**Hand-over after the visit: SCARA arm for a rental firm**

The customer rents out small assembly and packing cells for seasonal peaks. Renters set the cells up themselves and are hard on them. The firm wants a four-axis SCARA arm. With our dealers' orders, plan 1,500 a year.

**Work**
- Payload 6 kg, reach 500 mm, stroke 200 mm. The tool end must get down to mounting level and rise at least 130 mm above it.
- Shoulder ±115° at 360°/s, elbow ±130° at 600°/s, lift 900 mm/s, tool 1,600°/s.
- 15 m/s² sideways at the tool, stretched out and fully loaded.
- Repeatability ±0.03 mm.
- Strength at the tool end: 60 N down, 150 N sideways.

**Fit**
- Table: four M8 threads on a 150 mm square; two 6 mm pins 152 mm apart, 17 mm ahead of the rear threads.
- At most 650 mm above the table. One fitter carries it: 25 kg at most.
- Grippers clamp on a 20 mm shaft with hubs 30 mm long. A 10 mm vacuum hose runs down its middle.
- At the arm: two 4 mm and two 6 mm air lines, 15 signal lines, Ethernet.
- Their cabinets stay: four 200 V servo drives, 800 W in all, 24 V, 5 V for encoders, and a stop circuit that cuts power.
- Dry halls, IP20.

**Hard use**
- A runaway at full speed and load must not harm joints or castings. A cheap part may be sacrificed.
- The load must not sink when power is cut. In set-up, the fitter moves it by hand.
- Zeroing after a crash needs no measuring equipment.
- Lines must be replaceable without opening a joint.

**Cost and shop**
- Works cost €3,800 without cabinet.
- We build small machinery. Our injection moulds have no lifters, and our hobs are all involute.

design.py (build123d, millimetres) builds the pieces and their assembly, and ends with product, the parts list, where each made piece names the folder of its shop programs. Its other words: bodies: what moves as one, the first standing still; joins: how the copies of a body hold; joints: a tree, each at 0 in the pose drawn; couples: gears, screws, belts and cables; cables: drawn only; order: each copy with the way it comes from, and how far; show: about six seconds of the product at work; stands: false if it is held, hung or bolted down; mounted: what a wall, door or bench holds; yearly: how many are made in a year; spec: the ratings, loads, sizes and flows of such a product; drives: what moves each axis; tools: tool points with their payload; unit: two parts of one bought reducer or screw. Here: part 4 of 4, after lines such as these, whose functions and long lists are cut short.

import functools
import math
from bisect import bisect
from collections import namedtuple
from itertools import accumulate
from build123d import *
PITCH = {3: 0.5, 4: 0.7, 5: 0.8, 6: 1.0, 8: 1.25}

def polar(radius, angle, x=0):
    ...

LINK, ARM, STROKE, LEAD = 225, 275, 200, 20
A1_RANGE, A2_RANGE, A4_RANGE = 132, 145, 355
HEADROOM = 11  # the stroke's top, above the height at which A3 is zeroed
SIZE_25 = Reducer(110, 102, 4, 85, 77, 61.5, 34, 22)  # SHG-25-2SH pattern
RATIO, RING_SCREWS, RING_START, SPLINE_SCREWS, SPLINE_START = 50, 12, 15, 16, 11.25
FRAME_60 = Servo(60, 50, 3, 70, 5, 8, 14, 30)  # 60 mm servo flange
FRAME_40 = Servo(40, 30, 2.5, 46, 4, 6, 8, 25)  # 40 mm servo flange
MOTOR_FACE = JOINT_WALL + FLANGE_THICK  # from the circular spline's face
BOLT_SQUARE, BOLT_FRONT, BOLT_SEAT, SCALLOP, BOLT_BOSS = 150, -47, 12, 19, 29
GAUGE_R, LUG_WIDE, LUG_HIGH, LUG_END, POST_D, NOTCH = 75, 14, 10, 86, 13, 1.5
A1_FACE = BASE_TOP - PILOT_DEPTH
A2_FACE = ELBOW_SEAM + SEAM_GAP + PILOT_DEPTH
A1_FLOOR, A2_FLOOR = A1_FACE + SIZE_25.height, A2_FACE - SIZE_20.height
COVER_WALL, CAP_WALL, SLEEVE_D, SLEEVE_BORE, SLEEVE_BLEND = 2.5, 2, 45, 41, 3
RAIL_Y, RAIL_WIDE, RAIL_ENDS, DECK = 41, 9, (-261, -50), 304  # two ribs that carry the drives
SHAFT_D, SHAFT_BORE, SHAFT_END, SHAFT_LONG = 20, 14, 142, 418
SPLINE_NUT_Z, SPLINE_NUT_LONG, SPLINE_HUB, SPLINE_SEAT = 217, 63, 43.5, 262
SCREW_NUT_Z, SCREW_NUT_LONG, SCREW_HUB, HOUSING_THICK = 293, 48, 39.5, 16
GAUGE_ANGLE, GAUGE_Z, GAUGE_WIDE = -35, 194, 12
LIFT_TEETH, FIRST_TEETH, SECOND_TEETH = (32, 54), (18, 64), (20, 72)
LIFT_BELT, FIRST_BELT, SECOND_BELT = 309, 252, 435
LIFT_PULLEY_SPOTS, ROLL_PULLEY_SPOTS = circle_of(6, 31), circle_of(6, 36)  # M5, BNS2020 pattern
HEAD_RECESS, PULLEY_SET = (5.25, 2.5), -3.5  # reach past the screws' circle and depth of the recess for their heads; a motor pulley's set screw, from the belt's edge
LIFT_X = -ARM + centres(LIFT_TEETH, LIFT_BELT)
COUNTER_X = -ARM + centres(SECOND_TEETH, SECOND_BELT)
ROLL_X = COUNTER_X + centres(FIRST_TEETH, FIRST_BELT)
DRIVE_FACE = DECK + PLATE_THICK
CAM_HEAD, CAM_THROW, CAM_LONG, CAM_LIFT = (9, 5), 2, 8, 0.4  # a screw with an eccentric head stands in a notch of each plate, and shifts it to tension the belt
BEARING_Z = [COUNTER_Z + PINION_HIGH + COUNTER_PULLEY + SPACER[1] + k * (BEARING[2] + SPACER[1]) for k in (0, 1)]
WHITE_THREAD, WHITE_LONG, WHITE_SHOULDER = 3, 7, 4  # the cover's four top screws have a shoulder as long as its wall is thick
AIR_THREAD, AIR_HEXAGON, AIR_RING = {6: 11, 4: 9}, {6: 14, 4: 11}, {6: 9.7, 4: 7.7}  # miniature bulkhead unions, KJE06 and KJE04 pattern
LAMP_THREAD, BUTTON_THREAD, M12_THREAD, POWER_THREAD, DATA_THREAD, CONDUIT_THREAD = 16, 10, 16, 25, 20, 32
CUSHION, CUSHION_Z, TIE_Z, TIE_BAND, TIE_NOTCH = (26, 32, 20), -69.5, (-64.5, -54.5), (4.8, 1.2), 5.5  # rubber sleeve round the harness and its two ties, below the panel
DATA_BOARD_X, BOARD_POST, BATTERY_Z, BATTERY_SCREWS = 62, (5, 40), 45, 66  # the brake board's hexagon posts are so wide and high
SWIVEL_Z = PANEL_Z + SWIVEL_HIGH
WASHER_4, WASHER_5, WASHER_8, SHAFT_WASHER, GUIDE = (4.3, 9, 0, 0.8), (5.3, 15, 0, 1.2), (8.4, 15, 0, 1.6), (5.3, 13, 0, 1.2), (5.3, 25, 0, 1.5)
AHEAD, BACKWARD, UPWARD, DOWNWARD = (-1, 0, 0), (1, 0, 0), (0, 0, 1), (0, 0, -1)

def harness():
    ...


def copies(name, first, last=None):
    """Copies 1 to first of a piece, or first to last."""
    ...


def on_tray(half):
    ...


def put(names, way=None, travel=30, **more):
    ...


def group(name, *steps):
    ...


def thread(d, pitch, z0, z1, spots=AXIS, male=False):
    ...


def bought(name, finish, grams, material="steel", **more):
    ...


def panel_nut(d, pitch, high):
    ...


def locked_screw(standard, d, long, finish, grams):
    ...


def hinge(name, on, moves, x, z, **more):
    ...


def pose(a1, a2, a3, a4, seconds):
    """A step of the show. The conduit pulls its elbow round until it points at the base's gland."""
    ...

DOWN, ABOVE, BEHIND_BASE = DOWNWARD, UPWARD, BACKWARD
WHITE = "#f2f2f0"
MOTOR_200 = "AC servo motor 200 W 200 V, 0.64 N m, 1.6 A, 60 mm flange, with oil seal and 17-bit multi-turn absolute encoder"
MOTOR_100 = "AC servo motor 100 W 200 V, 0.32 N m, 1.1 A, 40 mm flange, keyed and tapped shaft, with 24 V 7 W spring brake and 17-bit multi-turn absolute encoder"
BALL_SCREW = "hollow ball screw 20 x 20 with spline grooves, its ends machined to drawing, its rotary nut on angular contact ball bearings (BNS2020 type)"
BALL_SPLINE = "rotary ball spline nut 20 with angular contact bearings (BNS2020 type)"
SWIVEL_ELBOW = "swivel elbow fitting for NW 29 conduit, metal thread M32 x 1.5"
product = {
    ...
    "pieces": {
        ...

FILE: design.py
        "A2 rotor": bought(MOTOR_200, "steel", 230, threads=thread(5, 0.8, FRAME_60.reach, FRAME_60.reach - 10)),
        "Brake motor": bought(MOTOR_100, "black paint", 560),
        "Brake rotor": bought(MOTOR_100, "steel", 110, threads=thread(3, 0.5, FRAME_40.reach, FRAME_40.reach - 7)),
        "Shaft": bought(BALL_SCREW, "chrome", 500),
        "Screw nut": bought(BALL_SCREW, "steel", 310, threads=thread(5, 0.8, 0, 9, LIFT_PULLEY_SPOTS)),
        "Screw nut ring": bought(BALL_SCREW, "steel", 230),
        "Spline nut": bought(BALL_SPLINE, "steel", 310, threads=thread(5, 0.8, SPLINE_NUT_LONG, SPLINE_NUT_LONG - 9, ROLL_PULLEY_SPOTS)),
        "Spline nut ring": bought(BALL_SPLINE, "steel", 200),
        **{name: bought(f"flanged timing pulley 3GT, {teeth} teeth, for a 9 mm belt, bore 8 with a 3 mm keyway", "aluminium", grams, "aluminium",
                        threads=[{"male": False, "d": 3, "pitch": 0.5, "from": [-8.5, 0, PULLEY_SET], "to": [-4, 0, PULLEY_SET]}])
           for name, teeth, grams in (("Lift motor pulley", LIFT_TEETH[0], 24), ("Roll motor pulley", FIRST_TEETH[0], 8))},
        **{name: bought(f"timing belt {length}-3GT-9", "black rubber", length / 40, "rubber CR")
           for name, length in (("Lift belt", LIFT_BELT), ("First roll belt", FIRST_BELT), ("Second roll belt", SECOND_BELT))},
        "Bearing inner ring": {"bought": "BEARING 6900"},
        "Bearing outer ring": {"bought": "BEARING 6900"},
        "Circlip": bought("internal circlip DIN 472 22 x 1", "blackened steel", 1, "spring steel", flexible=True),
        "Snap ring": bought("snap ring SW 20 for shafts", "blackened steel", 1, "spring steel", flexible=True),
        "Cam screw": bought(f"eccentric-head adjusting screw M4 x {CAM_LONG}, throw {CAM_THROW}", "blackened steel", 3, threads=thread(4, 0.7, 0, -CAM_LONG, male=True)),
        "Key": bought("parallel key DIN 6885 A 3 x 3 x 10", "steel", 0.7),
        "Gauge cartridge": bought("mastering gauge cartridge M8 with cap", "stainless steel", 9, "stainless steel", threads=thread(8, 1.25, 0, -LUG_HIGH, male=True)),
        "Swivel ring": bought(SWIVEL_ELBOW, "chrome", 80, "brass", threads=thread(CONDUIT_THREAD, 1.5, 0, -11, male=True)),
        "Conduit elbow": bought(SWIVEL_ELBOW, "black plastic", 70, "PA6"),
        "Conduit gland": bought("straight fitting with strain relief for NW 29 conduit, M32 x 1.5", "black plastic", 42, "PA6", threads=thread(CONDUIT_THREAD, 1.5, 0, -10, male=True)),
        "Lamp": bought("LED dome lamp 24 V 0.5 W, yellow, M16 x 1.5", "#d9b43c plastic", 12, "PC", threads=thread(LAMP_THREAD, 1.5, 0, -12, male=True)),
        "Brake button": bought("push button switch 24 V 3 A, momentary, M10 x 0.75", "white plastic", 7, "PA6", threads=thread(BUTTON_THREAD, 0.75, 0, -14, male=True)),
        **{f"{size} air fitting": bought(f"push-in bulkhead union for {tube} mm tube, M{AIR_THREAD[tube]} x 0.75", "nickel", 2 * tube, "brass", threads=thread(AIR_THREAD[tube], 0.75, 0, -12, male=True))
           for size, tube in (("Small", 4), ("Large", 6))},
        **{f"{size} air plug": bought(f"blanking plug for {tube} mm push-in fitting", "white plastic", tube / 5, "PP") for size, tube in (("Small", 4), ("Large", 6))},
        "Ethernet socket": bought("M12 panel socket, 8 pins, X-coded", "nickel", 20, "brass", threads=thread(M12_THREAD, 1.5, 0, -12, male=True)),
        "Signal socket": bought("D-sub socket, 15 pins, DE shell", "nickel", 10),
        "Jack post": bought("D-sub jack post M3 x 8", "nickel", 1, "brass", threads=thread(3, 0.5, 0, -8, male=True)),
        "Dust cap": bought("D-sub dust cap, DE shell", "black plastic", 6, "LDPE"),
        "Motor socket": bought("circular panel connector, keyed, 20 pins, 250 V 10 A", "nickel", 85, "brass", threads=thread(POWER_THREAD, 1.5, 0, -12, male=True)),
        "Data socket": bought("circular panel connector, keyed, 17 pins, 60 V 3 A", "nickel", 50, "brass", threads=thread(DATA_THREAD, 1.5, 0, -12, male=True)),
        **{f"Nut M{d}": panel_nut(d, pitch, high) for d, pitch, high in ((9, 0.75, 3), (10, 0.75, 3), (11, 0.75, 3), (16, 1.5, 3), (20, 1.5, 4), (25, 1.5, 4), (32, 1.5, 5))},
        **{f"{kind} {half}": bought(f"{side}, {rating}", "white plastic", grams, "PA6")
           for kind, rating, grams in (("Power", "6 ways, 250 V 9 A, keyed and coded", 4), ("Signal", "16 ways, 50 V 3 A, keyed", 4), ("Ethernet", "RJ45, shielded", 6))
           for half, side in (("connector", "snap-in panel receptacle"), ("plug", "latching cable plug"))},
        "Battery": bought("primary cell ER14505 3.6 V 2.4 Ah", "#7a4fa0 plastic", 18),
        "Battery holder": bought("AA cell holder with leads", "black plastic", 6, "PP"),
        "Relay": bought("printed circuit relay, 2 changeover contacts 250 V 8 A, coil 24 V 0.4 W", "black plastic", 14, "PA6"),
        "Board post": bought(f"hexagon spacer M3 x {BOARD_POST[1]}, male and female", "brass", 7, "brass", threads=thread(3, 0.5, 0, -6, male=True) + thread(3, 0.5, BOARD_POST[1], BOARD_POST[1] - 7)),
        "White screw": bought(f"socket shoulder screw M{WHITE_THREAD} x {WHITE_LONG}, shoulder {WHITE_SHOULDER} x {COVER_WALL}", f"{WHITE} paint", 1.4, threads=thread(WHITE_THREAD, PITCH[WHITE_THREAD], 0, -WHITE_LONG, male=True)),
        "A2 dog screw": locked_screw("ISO 4762", 4, 10, "blackened steel", 2.1),
        "Pulley screw": locked_screw("ISO 7380", 5, 10, "blackened steel", 2.7),
        "Pulley end screw": locked_screw("ISO 4762", 3, 6, "blackened steel", 0.9),
        "Countershaft screw": locked_screw("ISO 4762", 5, 10, "blackened steel", 3.6),
        "Bracket screw": locked_screw("ISO 4762", 4, 10, "blackened steel", 2.1),
        "Panel screw": locked_screw("ISO 7380", 4, 10, "stainless steel", 1.6),
        "Gland plate screw": locked_screw("ISO 4762", 4, 10, "stainless steel", 2.1),
        "Harness cushion": bought("slit rubber sleeve {:g} x {:g} x {:g}".format(*CUSHION), "black rubber", 6, "rubber EPDM"),
        "Cable tie": bought("cable tie 4.8 x 200", "black plastic", 1, "PA6", flexible=True),
        "Ring terminal": bought("ring terminal M4 for 1.5 mm2, tinned", "nickel", 0.8, "copper"),
        "Earth washer": bought("serrated lock washer DIN 6798 A 4.3", "zinc steel", 0.2, "spring steel"),
        "End washer": bought("washer ISO 7093 M5", "zinc steel", 1.5),
        "Shaft washer": bought("washer 5.3 x 13 x 1.2", "zinc steel", 1),
        "Pulley washer": bought("washer 3.2 x 12 x 1", "zinc steel", 0.8),
        "Belt guide": bought("washer 5.3 x 25 x 1.5", "zinc steel", 5.5),
        "Floor washer": bought("washer ISO 7092 M8", "blackened steel", 1.5),
        "Floor bolt": bought("socket screw M8 into the floor, class 8.8", "blackened steel", 15, threads=thread(8, 1.25, 0, -BOLT_SEAT - WASHER_8[3], male=True)),
        **{name: {"bought": size, "finish": "stainless steel"} for name, size in {
            "Collar screw": "ISO4762 M4x12", "Cover screw": "ISO4762 M3x16", "Nose screw": "ISO4762 M3x10", "Arm panel screw": "ISO4762 M4x10",
            "Jack nut": "ISO4032 M3", "Earth screw": "ISO4762 M4x8", "Earth stud": "ISO4026 M4x20", "Earth nut": "ISO4032 M4"}.items()},
        **{name: {"bought": size} for name, size in {
            "A1 ring screw": "ISO4762 M4x30", "A1 spline screw": "ISO4762 M4x16", "A2 ring screw": "ISO4762 M3x25", "A2 spline screw": "ISO4762 M3x16",
            "A1 dog screw": "ISO4762 M4x35", "Flange screw": "ISO4762 M4x16", "Servo screw": "ISO4762 M5x16", "Wave screw": "ISO4762 M5x16", "Nut screw": "ISO4762 M4x12",
            "Zero mark": "ISO7380 M4x10", "Gauge screw": "ISO4762 M3x12", "Dowel": "ISO2338 4x16", "Housing screw": "ISO4762 M4x25",
            "Plate washer": "ISO7089 M4", "Plate screw": "ISO4762 M4x12", "Drive screw": "ISO4762 M4x10", "Pulley set screw": "ISO4026 M3x5",
            "Panel standoff": "STANDOFF M4x25", "Board standoff": "STANDOFF M3x10",
            "Board screw": "ISO7380 M3x6", "Clinch nut": "CLINCH M3", "Swivel screw": "ISO4762 M3x12", "Cover insert": "INSERT M3x8",
            "Reducer dowel": "ISO2338 3x8", "Seat screw": "ISO4762 M4x16"}.items()},
    },
    "bodies": {
        "base": ["Base-1"],
        "A1 rotor": ["A1 rotor-1", "A1 wave generator-1", "End washer-1", "Wave screw-1"],
        "link": ["Inner link-1", "A1 flexspline-1", "A2 flexspline-1", "A1 ring seal-1", "A2 ring seal-1", "Gauge cartridge-1", "A1 stop dog-1",
                 *copies("A1 ring screw", 10), *copies("A2 ring screw", 12), *copies("A1 dog screw", 2), *copies("A2 stop buffer", 2)],
        "A2 rotor": ["A2 rotor-1", "A2 wave generator-1", "End washer-2", "Wave screw-2"],

        "arm": ["Arm frame-1", "Arm cover-1", "Nose cap-1", "A2 circular spline-1", "A2 spline seal-1", "A2 motor-1", "A2 motor flange-1", "A2 spigot seal-1", "Servo seal-2", *copies("A2 spline screw", 16),
                "A2 stop dog-1", *copies("A2 dog screw", 2), "Reducer dowel-2", "Buffer seat-1", *copies("Seat screw", 6), "Stroke buffer-2", *copies("Cam screw", 3),
                *copies("Flange screw", 5, 8), *copies("Servo screw", 5, 8), "Spline nut ring-1", "Screw nut ring-1", *copies("Nut screw", 6), "Nut housing-1", *copies("Dowel", 2),
                *copies("Housing screw", 4), *copies("Motor plate", 3), *copies("Plate washer", 12), *copies("Plate screw", 12), *copies("Brake motor", 2), *copies("Drive screw", 12),
                "Lift belt-1", "First roll belt-1", "Second roll belt-1", "Bearing cartridge-1", *copies("Bearing outer ring", 2), "Outer spacer-1", "Circlip-1", *copies("Panel bracket", 2),
                *copies("Bracket screw", 4), *copies("Panel standoff", 4), "Brake board-1", *copies("Relay", 2), *copies("Board post", 4), *copies("Board screw", 4), *copies("Cover boss", 5), *copies("Cover insert", 5),
                *copies("Cover screw", 5), *copies("Nose screw", 3), "Gauge bracket-1", *copies("Gauge cartridge", 2, 3), "Arm panel-1", *copies("Arm panel screw", 4),
                "Tie bracket-1", "Harness cushion-1", "Earth washer-2", "Ring terminal-3", "Earth screw-2", *copies("White screw", 4), "Swivel collar-1", *copies("Swivel screw", 4), "Swivel ring-1", "Lamp-1", "Brake button-1",
                *(name for kind in ("Small air fitting", "Large air fitting", "Small air plug", "Large air plug", "Jack post", "Jack nut", "Gauge screw", "Nut M9", "Nut M11", "Cable tie") for name in copies(kind, 2)),
                "Ethernet socket-1", "Signal socket-1", "Nut M10-1", "Nut M16-1", "Nut M16-3"],
        "spline nut": ["Spline nut-1", "Roll pulley-1", *copies("Pulley screw", 6), "Stroke buffer-1"],
        "shaft": ["Shaft-1", "Upper collar-1", "Lower collar-1", *copies("Collar screw", 2), "Zero mark-1", "Snap ring-1", "Buffer-1"],
        "screw nut": ["Screw nut-1", "Lift pulley-1", *copies("Pulley screw", 7, 12)],
        "lift rotor": ["Brake rotor-1", "Lift motor pulley-1", "Pulley set screw-1", "Pulley washer-1", "Pulley end screw-1"],
        "countershaft": ["Countershaft-1", "Key-1", "Counter pulley-1", *copies("Spacer", 2), *copies("Bearing inner ring", 2), "Shaft washer-1", "Belt guide-1", *copies("Countershaft screw", 2)],
        "roll rotor": ["Brake rotor-2", "Roll motor pulley-1", "Pulley set screw-2", "Pulley washer-2", "Pulley end screw-2"],
        "swivel": ["Conduit elbow-1"],
    },
    "joins": [
        *([dowel, "Arm frame-1", "press"] for dowel in (*copies("Dowel", 2), "Reducer dowel-2")), ["Reducer dowel-1", "Base-1", "press"],
        *([inner, "Countershaft-1", "press"] for inner in copies("Bearing inner ring", 2)),
        ["Circlip-1", "Bearing cartridge-1", "snap"], ["Snap ring-1", "Shaft-1", "snap"],
        ["Buffer-1", "Upper collar-1", "glue"], ["Stroke buffer-1", "Spline nut-1", "glue"], ["Stroke buffer-2", "Buffer seat-1", "glue"],
        *([buffer, casting, "press"] for joint, casting in (("A1", "Base-1"), ("A2", "Inner link-1")) for buffer in copies(f"{joint} stop buffer", 2)),
        *([f"Panel standoff-{k}", f"Panel bracket-{(k + 1) // 2}", "press"] for k in range(1, 5)),
        *([standoff, "Floor plate-1", "press"] for standoff in copies("Board standoff", 4)),
        *([nut, "Connector tray-1", "press"] for nut in copies("Clinch nut", 2)),
        *([connector, "Connector tray-1", "snap"] for connector in on_tray("connector")),
        *([*pair, "press"] for pair in zip(on_tray("plug"), on_tray("connector"))),
        ["Upper collar-1", "Shaft-1", "clamp"], ["Lower collar-1", "Shaft-1", "clamp"],
        *([tie, held, "tie"] for tie in copies("Cable tie", 2) for held in ("Tie bracket-1", "Harness cushion-1")),
        *(join for k in range(1, 6) for join in ([f"Cover boss-{k}", "Arm cover-1", "glue"], [f"Cover insert-{k}", f"Cover boss-{k}", "press"])),
        *([f"{size} air plug-{k}", f"{size} air fitting-{k}", "press"] for size in ("Small", "Large") for k in range(1, 5)),  # the fitting's collet grips the plug
        ["Dust cap-1", "Signal socket-2", "press"], ["Battery-1", "Battery holder-1", "snap"],
        *([relay, "Brake board-1", "glue"] for relay in copies("Relay", 2)),  # soldered
    ],
    "joints": [
        hinge("A1", "base", "link", 0, A1_FACE + SIZE_25.height - 11, range=[-A1_RANGE, A1_RANGE]),
        hinge("A2", "link", "arm", -LINK, A2_FLOOR + 11, range=[-A2_RANGE, A2_RANGE]),
        hinge("A4", "arm", "spline nut", -LINK - ARM, SPLINE_SEAT - 5, range=[-A4_RANGE, A4_RANGE]),
        {"name": "A3", "type": "slide", "on": "spline nut", "moves": "shaft", "at": [-LINK - ARM, 0, SPLINE_SEAT], "axis": [0, 0, 1], "range": [HEADROOM - STROKE, HEADROOM]},
        hinge("A1 rotor", "base", "A1 rotor", 0, A1_FACE - MOTOR_FACE - 5),
        hinge("A2 rotor", "arm", "A2 rotor", -LINK, A2_FACE + MOTOR_FACE + 5),
        hinge("screw nut", "arm", "screw nut", -LINK - ARM, DECK + HOUSING_THICK - 5),
        hinge("lift rotor", "arm", "lift rotor", LIFT_X - LINK, DRIVE_FACE + 5),
        hinge("countershaft", "arm", "countershaft", COUNTER_X - LINK, BEARING_Z[0] + 3),
        hinge("roll rotor", "arm", "roll rotor", ROLL_X - LINK, DRIVE_FACE + 5),
        hinge("swivel", "arm", "swivel", -LINK, SWIVEL_Z + 5, range=[-195, 195], holds_by="load"),  # no load but the conduit turns it, and ends its travel
    ],
    # The ranges are the controller's. The stop dogs meet their buffers 1 degree further on, and the collars theirs 1 mm beyond each end of the stroke.
    "couples": [
        {"follows": "A1 rotor", "drive": "A1", "ratio": -RATIO, "between": ["A1 wave generator-1", "A1 flexspline-1"], "unit": True},
        {"follows": "A2 rotor", "drive": "A2", "ratio": RATIO, "between": ["A2 wave generator-1", "A2 flexspline-1"], "unit": True},
        # The screw nut also turns with A4, one to one, so that the shaft keeps its height; a couple takes only one drive
        {"follows": "screw nut", "drive": "A3", "ratio": -360 / LEAD, "between": ["Screw nut-1", "Shaft-1"], "unit": True},
        {"follows": "lift rotor", "drive": "screw nut", "between": ["Lift motor pulley-1", "Lift pulley-1"], "belt": "Lift belt-1"},
        {"follows": "countershaft", "drive": "A4", "between": ["Countershaft-1", "Roll pulley-1"], "belt": "Second roll belt-1"},
        {"follows": "roll rotor", "drive": "countershaft", "between": ["Roll motor pulley-1", "Counter pulley-1"], "belt": "First roll belt-1"},
    ],
    # Rated and peak: motor torque x ratio x efficiency (0.75 a strain wave gear, 0.85 the screw, 0.9 two belts), and no more than the gear or the belt bears.
    # The A3 brake holds 200 N, three times the shaft with its payload.
    "drives": [
        {"joint": "A1", "by": ["A1 motor-1", "A1 rotor-1"], "rated": 47, "peak": 127, "speed": 420},
        {"joint": "A2", "by": ["A2 motor-1", "A2 rotor-1"], "rated": 24, "peak": 60, "speed": 720},
        {"joint": "A3", "by": ["Brake motor-1", "Brake rotor-1"], "rated": 140, "peak": 420, "speed": 1100, "brake": True, "with": "A4"},
        {"joint": "A4", "by": ["Brake motor-2", "Brake rotor-2"], "rated": 3.6, "peak": 6, "speed": 2000, "brake": True},
    ],
    "tools": [{"on": "Shaft-1", "at": [-LINK - ARM, 0, SHAFT_END], "payload_kg": 6}],
    # The controller stands in a cabinet of its own, with the four servo drivers and a two-channel stop circuit that cuts them and, by relay contacts, the brake outputs.
    # Rails, all from the cabinet:
    #   200 V three-phase and earth, motor socket: A1 2.8 A (8.4 peak), A2 1.6 A (4.8), A3 and A4 1.1 A (3.3); one orange cable from each driver to its motor.
    #   24 V 0.7 A, motor socket, grey cable to the brake board: both brakes (0.3 A each), the lamp (20 mA) and two relays (17 mA each). A 33 V clamp lets each brake close in its rated 20 ms.
    #   The button's 24 V is an output too: the stop circuit gives it only in set-up mode with the drives off, and reads the button back on a sense line.
    #   While pressed, the button also closes the relays. Each shorts the windings of one brake motor, through three more cores in the grey lead to that motor's brake.
    #   These leads have five thin-walled cores of 0.14 mm2, insulated for 600 V.
    #   5 V 0.5 A, data socket, green cable to the data board: the EEPROM, and one green cable to each of the four encoders (RS-485 to its driver).
    #   3.6 V, battery, red lead to the data board, behind a resistor and a diode: the only feed of the encoders' battery pins, so that they warn of a weak cell.
    # The user's 15 signal lines (grey), Ethernet (turquoise) and four air hoses (blue) run from the rear panel to the arm panel.
    # Each motor, brake and user cable is plugged in on the tray behind the rear panel.
    # Earth: one yellow wire from the motor socket to a screw in the base, and one from there to a screw on the arm frame. The studs outside take the work cell's bonding lead.
    # There are no vents: the motors' and brakes' heat, some 45 W in the arm, goes through their flanges into the castings and warms them by about 25 K.
    # The harness is gripped in the base's conduit fitting and in a rubber cushion 80 below the elbow's bend. Its greased torsion-grade lines bear 360 degrees a metre,
    # and twist by 208 degrees at most over the 0.72 m between the two.
    "cables": harness(),
    # Screws that clamp less than one diameter of metal have a lock washer.
    # The other screws in the joints and drives are set with thread locker, and the reducers are greased before their motors go in.
    # Each belt goes on slack, with its plate pushed forward in the slots, and is tightened by the plate's cam screw; the steps show them tight
    # The swivel ring and its elbow come with the arm panel, and pass the cover's opening swung forward; the steps show them fitted after the cover
    "order": [
        put("Base-1"),
        put(["Reducer dowel-1", *copies("A1 stop buffer", 2)], ABOVE),
        group("link",
              put("Inner link-1"),
              *(step for joint, way in (("A1", DOWN), ("A2", ABOVE)) for step in (
                  group(f"{joint} reducer", put([f"{joint} circular spline-1", f"{joint} flexspline-1"]), put(f"{joint} ring seal-1", [-v for v in way], 10), put(f"{joint} spline seal-1", way, 10)),
                  put(f"@{joint} reducer", way, 50))),
              put("A1 stop dog-1", DOWN), put(copies("A1 ring screw", 10) + copies("A1 dog screw", 2), DOWN, 50),
              put(copies("A2 ring screw", 12) + copies("A2 stop buffer", 2), ABOVE, 50), put("Gauge cartridge-1", ABOVE, 20)),
        put("@link", ABOVE, 40),
        put(copies("A1 spline screw", 16), DOWN, 190),
        group("A1 drive", put(["A1 motor-1", "A1 rotor-1"]), put("Servo seal-1", ABOVE, 40), put("A1 motor flange-1", ABOVE, 40), put("A1 spigot seal-1", ABOVE), put(copies("Servo screw", 4), DOWN, 130),
              put("A1 wave generator-1", ABOVE), put("End washer-1", ABOVE), put("Wave screw-1", ABOVE)),
        put("@A1 drive", DOWN, 200),
        put(copies("Flange screw", 4), DOWN, 180),
        group("frame", put("Arm frame-1"), put(["Reducer dowel-2", "A2 stop dog-1"], DOWN), put(copies("A2 dog screw", 2), DOWN)),
        put("@frame", ABOVE, 40),
        put(copies("A2 spline screw", 16), ABOVE, 70),
        group("A2 drive", put(["A2 motor-1", "A2 rotor-1"]), put("Servo seal-2", DOWN, 40), put("A2 motor flange-1", DOWN, 40), put("A2 spigot seal-1", DOWN), put(copies("Servo screw", 5, 8), ABOVE, 110),
              put("A2 wave generator-1", DOWN), put("End washer-2", DOWN), put("Wave screw-2", DOWN)),
        put("@A2 drive", ABOVE, 90),
        put(copies("Flange screw", 5, 8), ABOVE, 120),
        put("Gauge cartridge-2", ABOVE, 20),
        put(["Spline nut-1", "Spline nut ring-1"], ABOVE, 100),
        put(copies("Nut screw", 6), ABOVE, 60),
        put("Roll pulley-1", ABOVE, 40),
        put(copies("Pulley screw", 6), ABOVE, 40),
        put("Second roll belt-1", ABOVE, 40),
        group("countershaft",
              put("Countershaft-1"), put("Key-1", (1, 0, 0), 10), put("Counter pulley-1", ABOVE, 60), put("First roll belt-1", ABOVE, 50), put("Spacer-1", ABOVE, 50),
              group("cartridge", put("Bearing cartridge-1"), put("Motor plate-2", DOWN, 20), put(copies("Drive screw", 5, 8), ABOVE, 40)),
              put("@cartridge", ABOVE, 50),
              put(["Bearing inner ring-1", "Bearing outer ring-1"], ABOVE, 40), put(["Spacer-2", "Outer spacer-1"], ABOVE), put(["Bearing inner ring-2", "Bearing outer ring-2"], ABOVE),
              put("Circlip-1", ABOVE, 10), put("Shaft washer-1", ABOVE), put("Countershaft screw-1", ABOVE), put("Belt guide-1", DOWN), put("Countershaft screw-2", DOWN)),
        put("@countershaft", path=[[-24, 0, 0], [0, 0, 60]]),
        put(["Cam screw-2", *copies("Plate washer", 5, 8)], ABOVE), put(copies("Plate screw", 5, 8), ABOVE),
        group("roll drive", put(["Brake motor-2", "Brake rotor-2"]), put("Motor plate-3", DOWN, 40), put(copies("Drive screw", 9, 12), ABOVE, 120),
              put("Roll motor pulley-1", DOWN), put("Pulley washer-2", DOWN), put("Pulley end screw-2", DOWN), put("Pulley set screw-2", AHEAD, 15)),
        put("@roll drive", path=[[-8, 0, 0], [0, 0, 60]]),
        put(["Cam screw-3", *copies("Plate washer", 9, 12)], ABOVE), put(copies("Plate screw", 9, 12), ABOVE),
        put(copies("Dowel", 2), ABOVE),
        group("shaft", put(["Shaft-1", "Screw nut-1", "Screw nut ring-1"]), put("Nut housing-1", DOWN, 200), put("Buffer seat-1", ABOVE, 250), put(copies("Seat screw", 6), ABOVE, 40),
              put("Stroke buffer-2", ABOVE, 230), put("Lift pulley-1", DOWN, 170), put(copies("Pulley screw", 7, 12), DOWN), put("Lift belt-1", DOWN, 170)),
        put("@shaft", ABOVE, 200),
        put(copies("Housing screw", 4), ABOVE, 40),
        group("lift drive", put(["Brake motor-1", "Brake rotor-1"]), put("Motor plate-1", DOWN, 40), put(copies("Drive screw", 4), ABOVE, 120),
              put("Lift motor pulley-1", DOWN), put("Pulley washer-1", DOWN), put("Pulley end screw-1", DOWN), put("Pulley set screw-1", AHEAD, 15)),
        put("@lift drive", path=[[-18, 0, 0], [0, 0, 60]]),
        put(["Cam screw-1", *copies("Plate washer", 4)], ABOVE), put(copies("Plate screw", 4), ABOVE),
        group("brake board", put("Brake board-1"), put(copies("Relay", 2), ABOVE)),
        put(copies("Board post", 4), ABOVE), put("@brake board", ABOVE, 80), put(copies("Board screw", 4), ABOVE),
        put("Earth washer-2", ABOVE), put("Ring terminal-3", ABOVE), put("Earth screw-2", ABOVE),
        group("right bracket", put("Panel bracket-1"), put(copies("Panel standoff", 2), DOWN)),
        group("left bracket", put("Panel bracket-2"), put(copies("Panel standoff", 3, 4), DOWN)),
        put(["@right bracket", "@left bracket"], ABOVE, 140),
        put(copies("Bracket screw", 4), ABOVE),
        group("arm panel", put("Arm panel-1"), put("Swivel collar-1", ABOVE), put("Tie bracket-1", DOWN), put(copies("Swivel screw", 4), DOWN),
              put("Signal socket-1", ABOVE), put(copies("Jack post", 2), ABOVE), put(copies("Jack nut", 2), DOWN),
              put(["Lamp-1", "Brake button-1", "Ethernet socket-1", *copies("Small air fitting", 2), *copies("Large air fitting", 2)], ABOVE),
              put([*copies("Nut M9", 2), *copies("Nut M11", 2), "Nut M10-1", "Nut M16-1", "Nut M16-3"], DOWN),
              put(copies("Small air plug", 2) + copies("Large air plug", 2), ABOVE), put("Harness cushion-1", AHEAD), put(copies("Cable tie", 2), in_place="tied")),
        put("@arm panel", ABOVE, 80),
        put(copies("Arm panel screw", 4), ABOVE),
        group("cover", put("Arm cover-1"), put(copies("Cover boss", 5), DOWN, 15), put(copies("Cover insert", 5), DOWN, 15)),
        put("@cover", ABOVE, 280),
        put(copies("Cover screw", 5), DOWN, 40), put(copies("White screw", 4), ABOVE),
        put(["Swivel ring-1", "Conduit elbow-1"], ABOVE),
        put("Stroke buffer-1", DOWN, 80),
        put("Lower collar-1", DOWN, 60),
        group("upper stop", put("Upper collar-1"), put("Buffer-1", DOWN, 10)), put("@upper stop", ABOVE), put("Snap ring-1", ABOVE, 10),
        put(copies("Collar screw", 2), (0, -1, 0)), put("Zero mark-1", (*polar(1, GAUGE_ANGLE), 0), 15),
        put("Gauge bracket-1", DOWN), put(copies("Gauge screw", 2), DOWN, 20),
        put("Nose cap-1", DOWN, 100), put(copies("Nose screw", 3), DOWN),
        put("Gauge cartridge-3", (*polar(1, GAUGE_ANGLE), 0), 20),
        group("gland", put("Gland plate-1"), put("Conduit gland-1", ABOVE), put("Nut M32-1", DOWN)),
        put("@gland", ABOVE), put(copies("Gland plate screw", 4), ABOVE),
        put("Earth washer-1", DOWN), put("Ring terminal-1", DOWN), put("Ring terminal-2", DOWN), put("Earth screw-1", DOWN),
        put(copies("Earth stud", 2), BEHIND_BASE), put(copies("Earth nut", 2), BEHIND_BASE), put(copies("Earth nut", 3, 4), BEHIND_BASE),
        group("floor plate", put("Floor plate-1"), put(copies("Board standoff", 4), DOWN), put("Data board-1", ABOVE), put(copies("Board screw", 5, 8), ABOVE)),
        put("@floor plate", DOWN, 40), put(copies("Panel screw", 5, 9), DOWN),
        group("rear panel", put("Rear panel-1"), put("Signal socket-2", BEHIND_BASE), put(copies("Jack post", 3, 4), BEHIND_BASE), put(copies("Jack nut", 3, 4), AHEAD), put("Dust cap-1", BEHIND_BASE),
              put(["Motor socket-1", "Data socket-1", "Ethernet socket-2", *copies("Small air fitting", 3, 4), *copies("Large air fitting", 3, 4)], BEHIND_BASE),
              put([*copies("Nut M9", 3, 4), *copies("Nut M11", 3, 4), "Nut M16-2"], AHEAD),
              put("Connector tray-1", AHEAD), put(["Nut M20-1", "Nut M25-1"], path=[[-15, 0, 0], [0, 0, 110]]),
              put(copies("Clinch nut", 2) + on_tray("connector"), path=[[20, 0, 0], [0, 0, 70]]), put(on_tray("plug"), AHEAD),
              put("Battery holder-1", AHEAD), put(copies("Board screw", 9, 10), AHEAD), put("Battery-1", AHEAD),
              put(copies("Small air plug", 3, 4) + copies("Large air plug", 3, 4), BEHIND_BASE)),
        put("@rear panel", BEHIND_BASE, 100), put(copies("Panel screw", 4), BEHIND_BASE),
        put(copies("Floor washer", 4), ABOVE, 110), put(copies("Floor bolt", 4), ABOVE, 110),
    ],
    "show": [pose(45, 70, 0, 0, 0.9), pose(45, 70, -140, 0, 0.5), pose(45, 70, -10, 0, 0.5), pose(-50, -80, -10, 180, 1.4),
             pose(-50, -80, -140, 350, 0.6), pose(-50, -80, 0, 180, 0.6), pose(-20, 60, -60, -90, 0.9), pose(0, 0, 0, 0, 0.7)],
    "stands": False,
    "mounted": ["Base-1", *copies("Floor bolt", 4)],
    # The loads are the payload's weight, and its pull at 2.5 g for strength. Stretched out with the full 6 kg, the controller keeps to the 2.1 g that the gears' peak torque gives.
    "spec": {"grams": 20000, "ip": 20, "volts": 200, "watts": 800, "mates": [["Base-1", "holes 150"]],
             "loads": [{"on": "Shaft-1", "newtons": 60, "way": [0, 0, -1], "at": [-LINK - ARM, 0, SHAFT_END]},
                       {"on": "Shaft-1", "newtons": 150, "way": [0, 1, 0], "at": [-LINK - ARM, 0, SHAFT_END]}]},
}
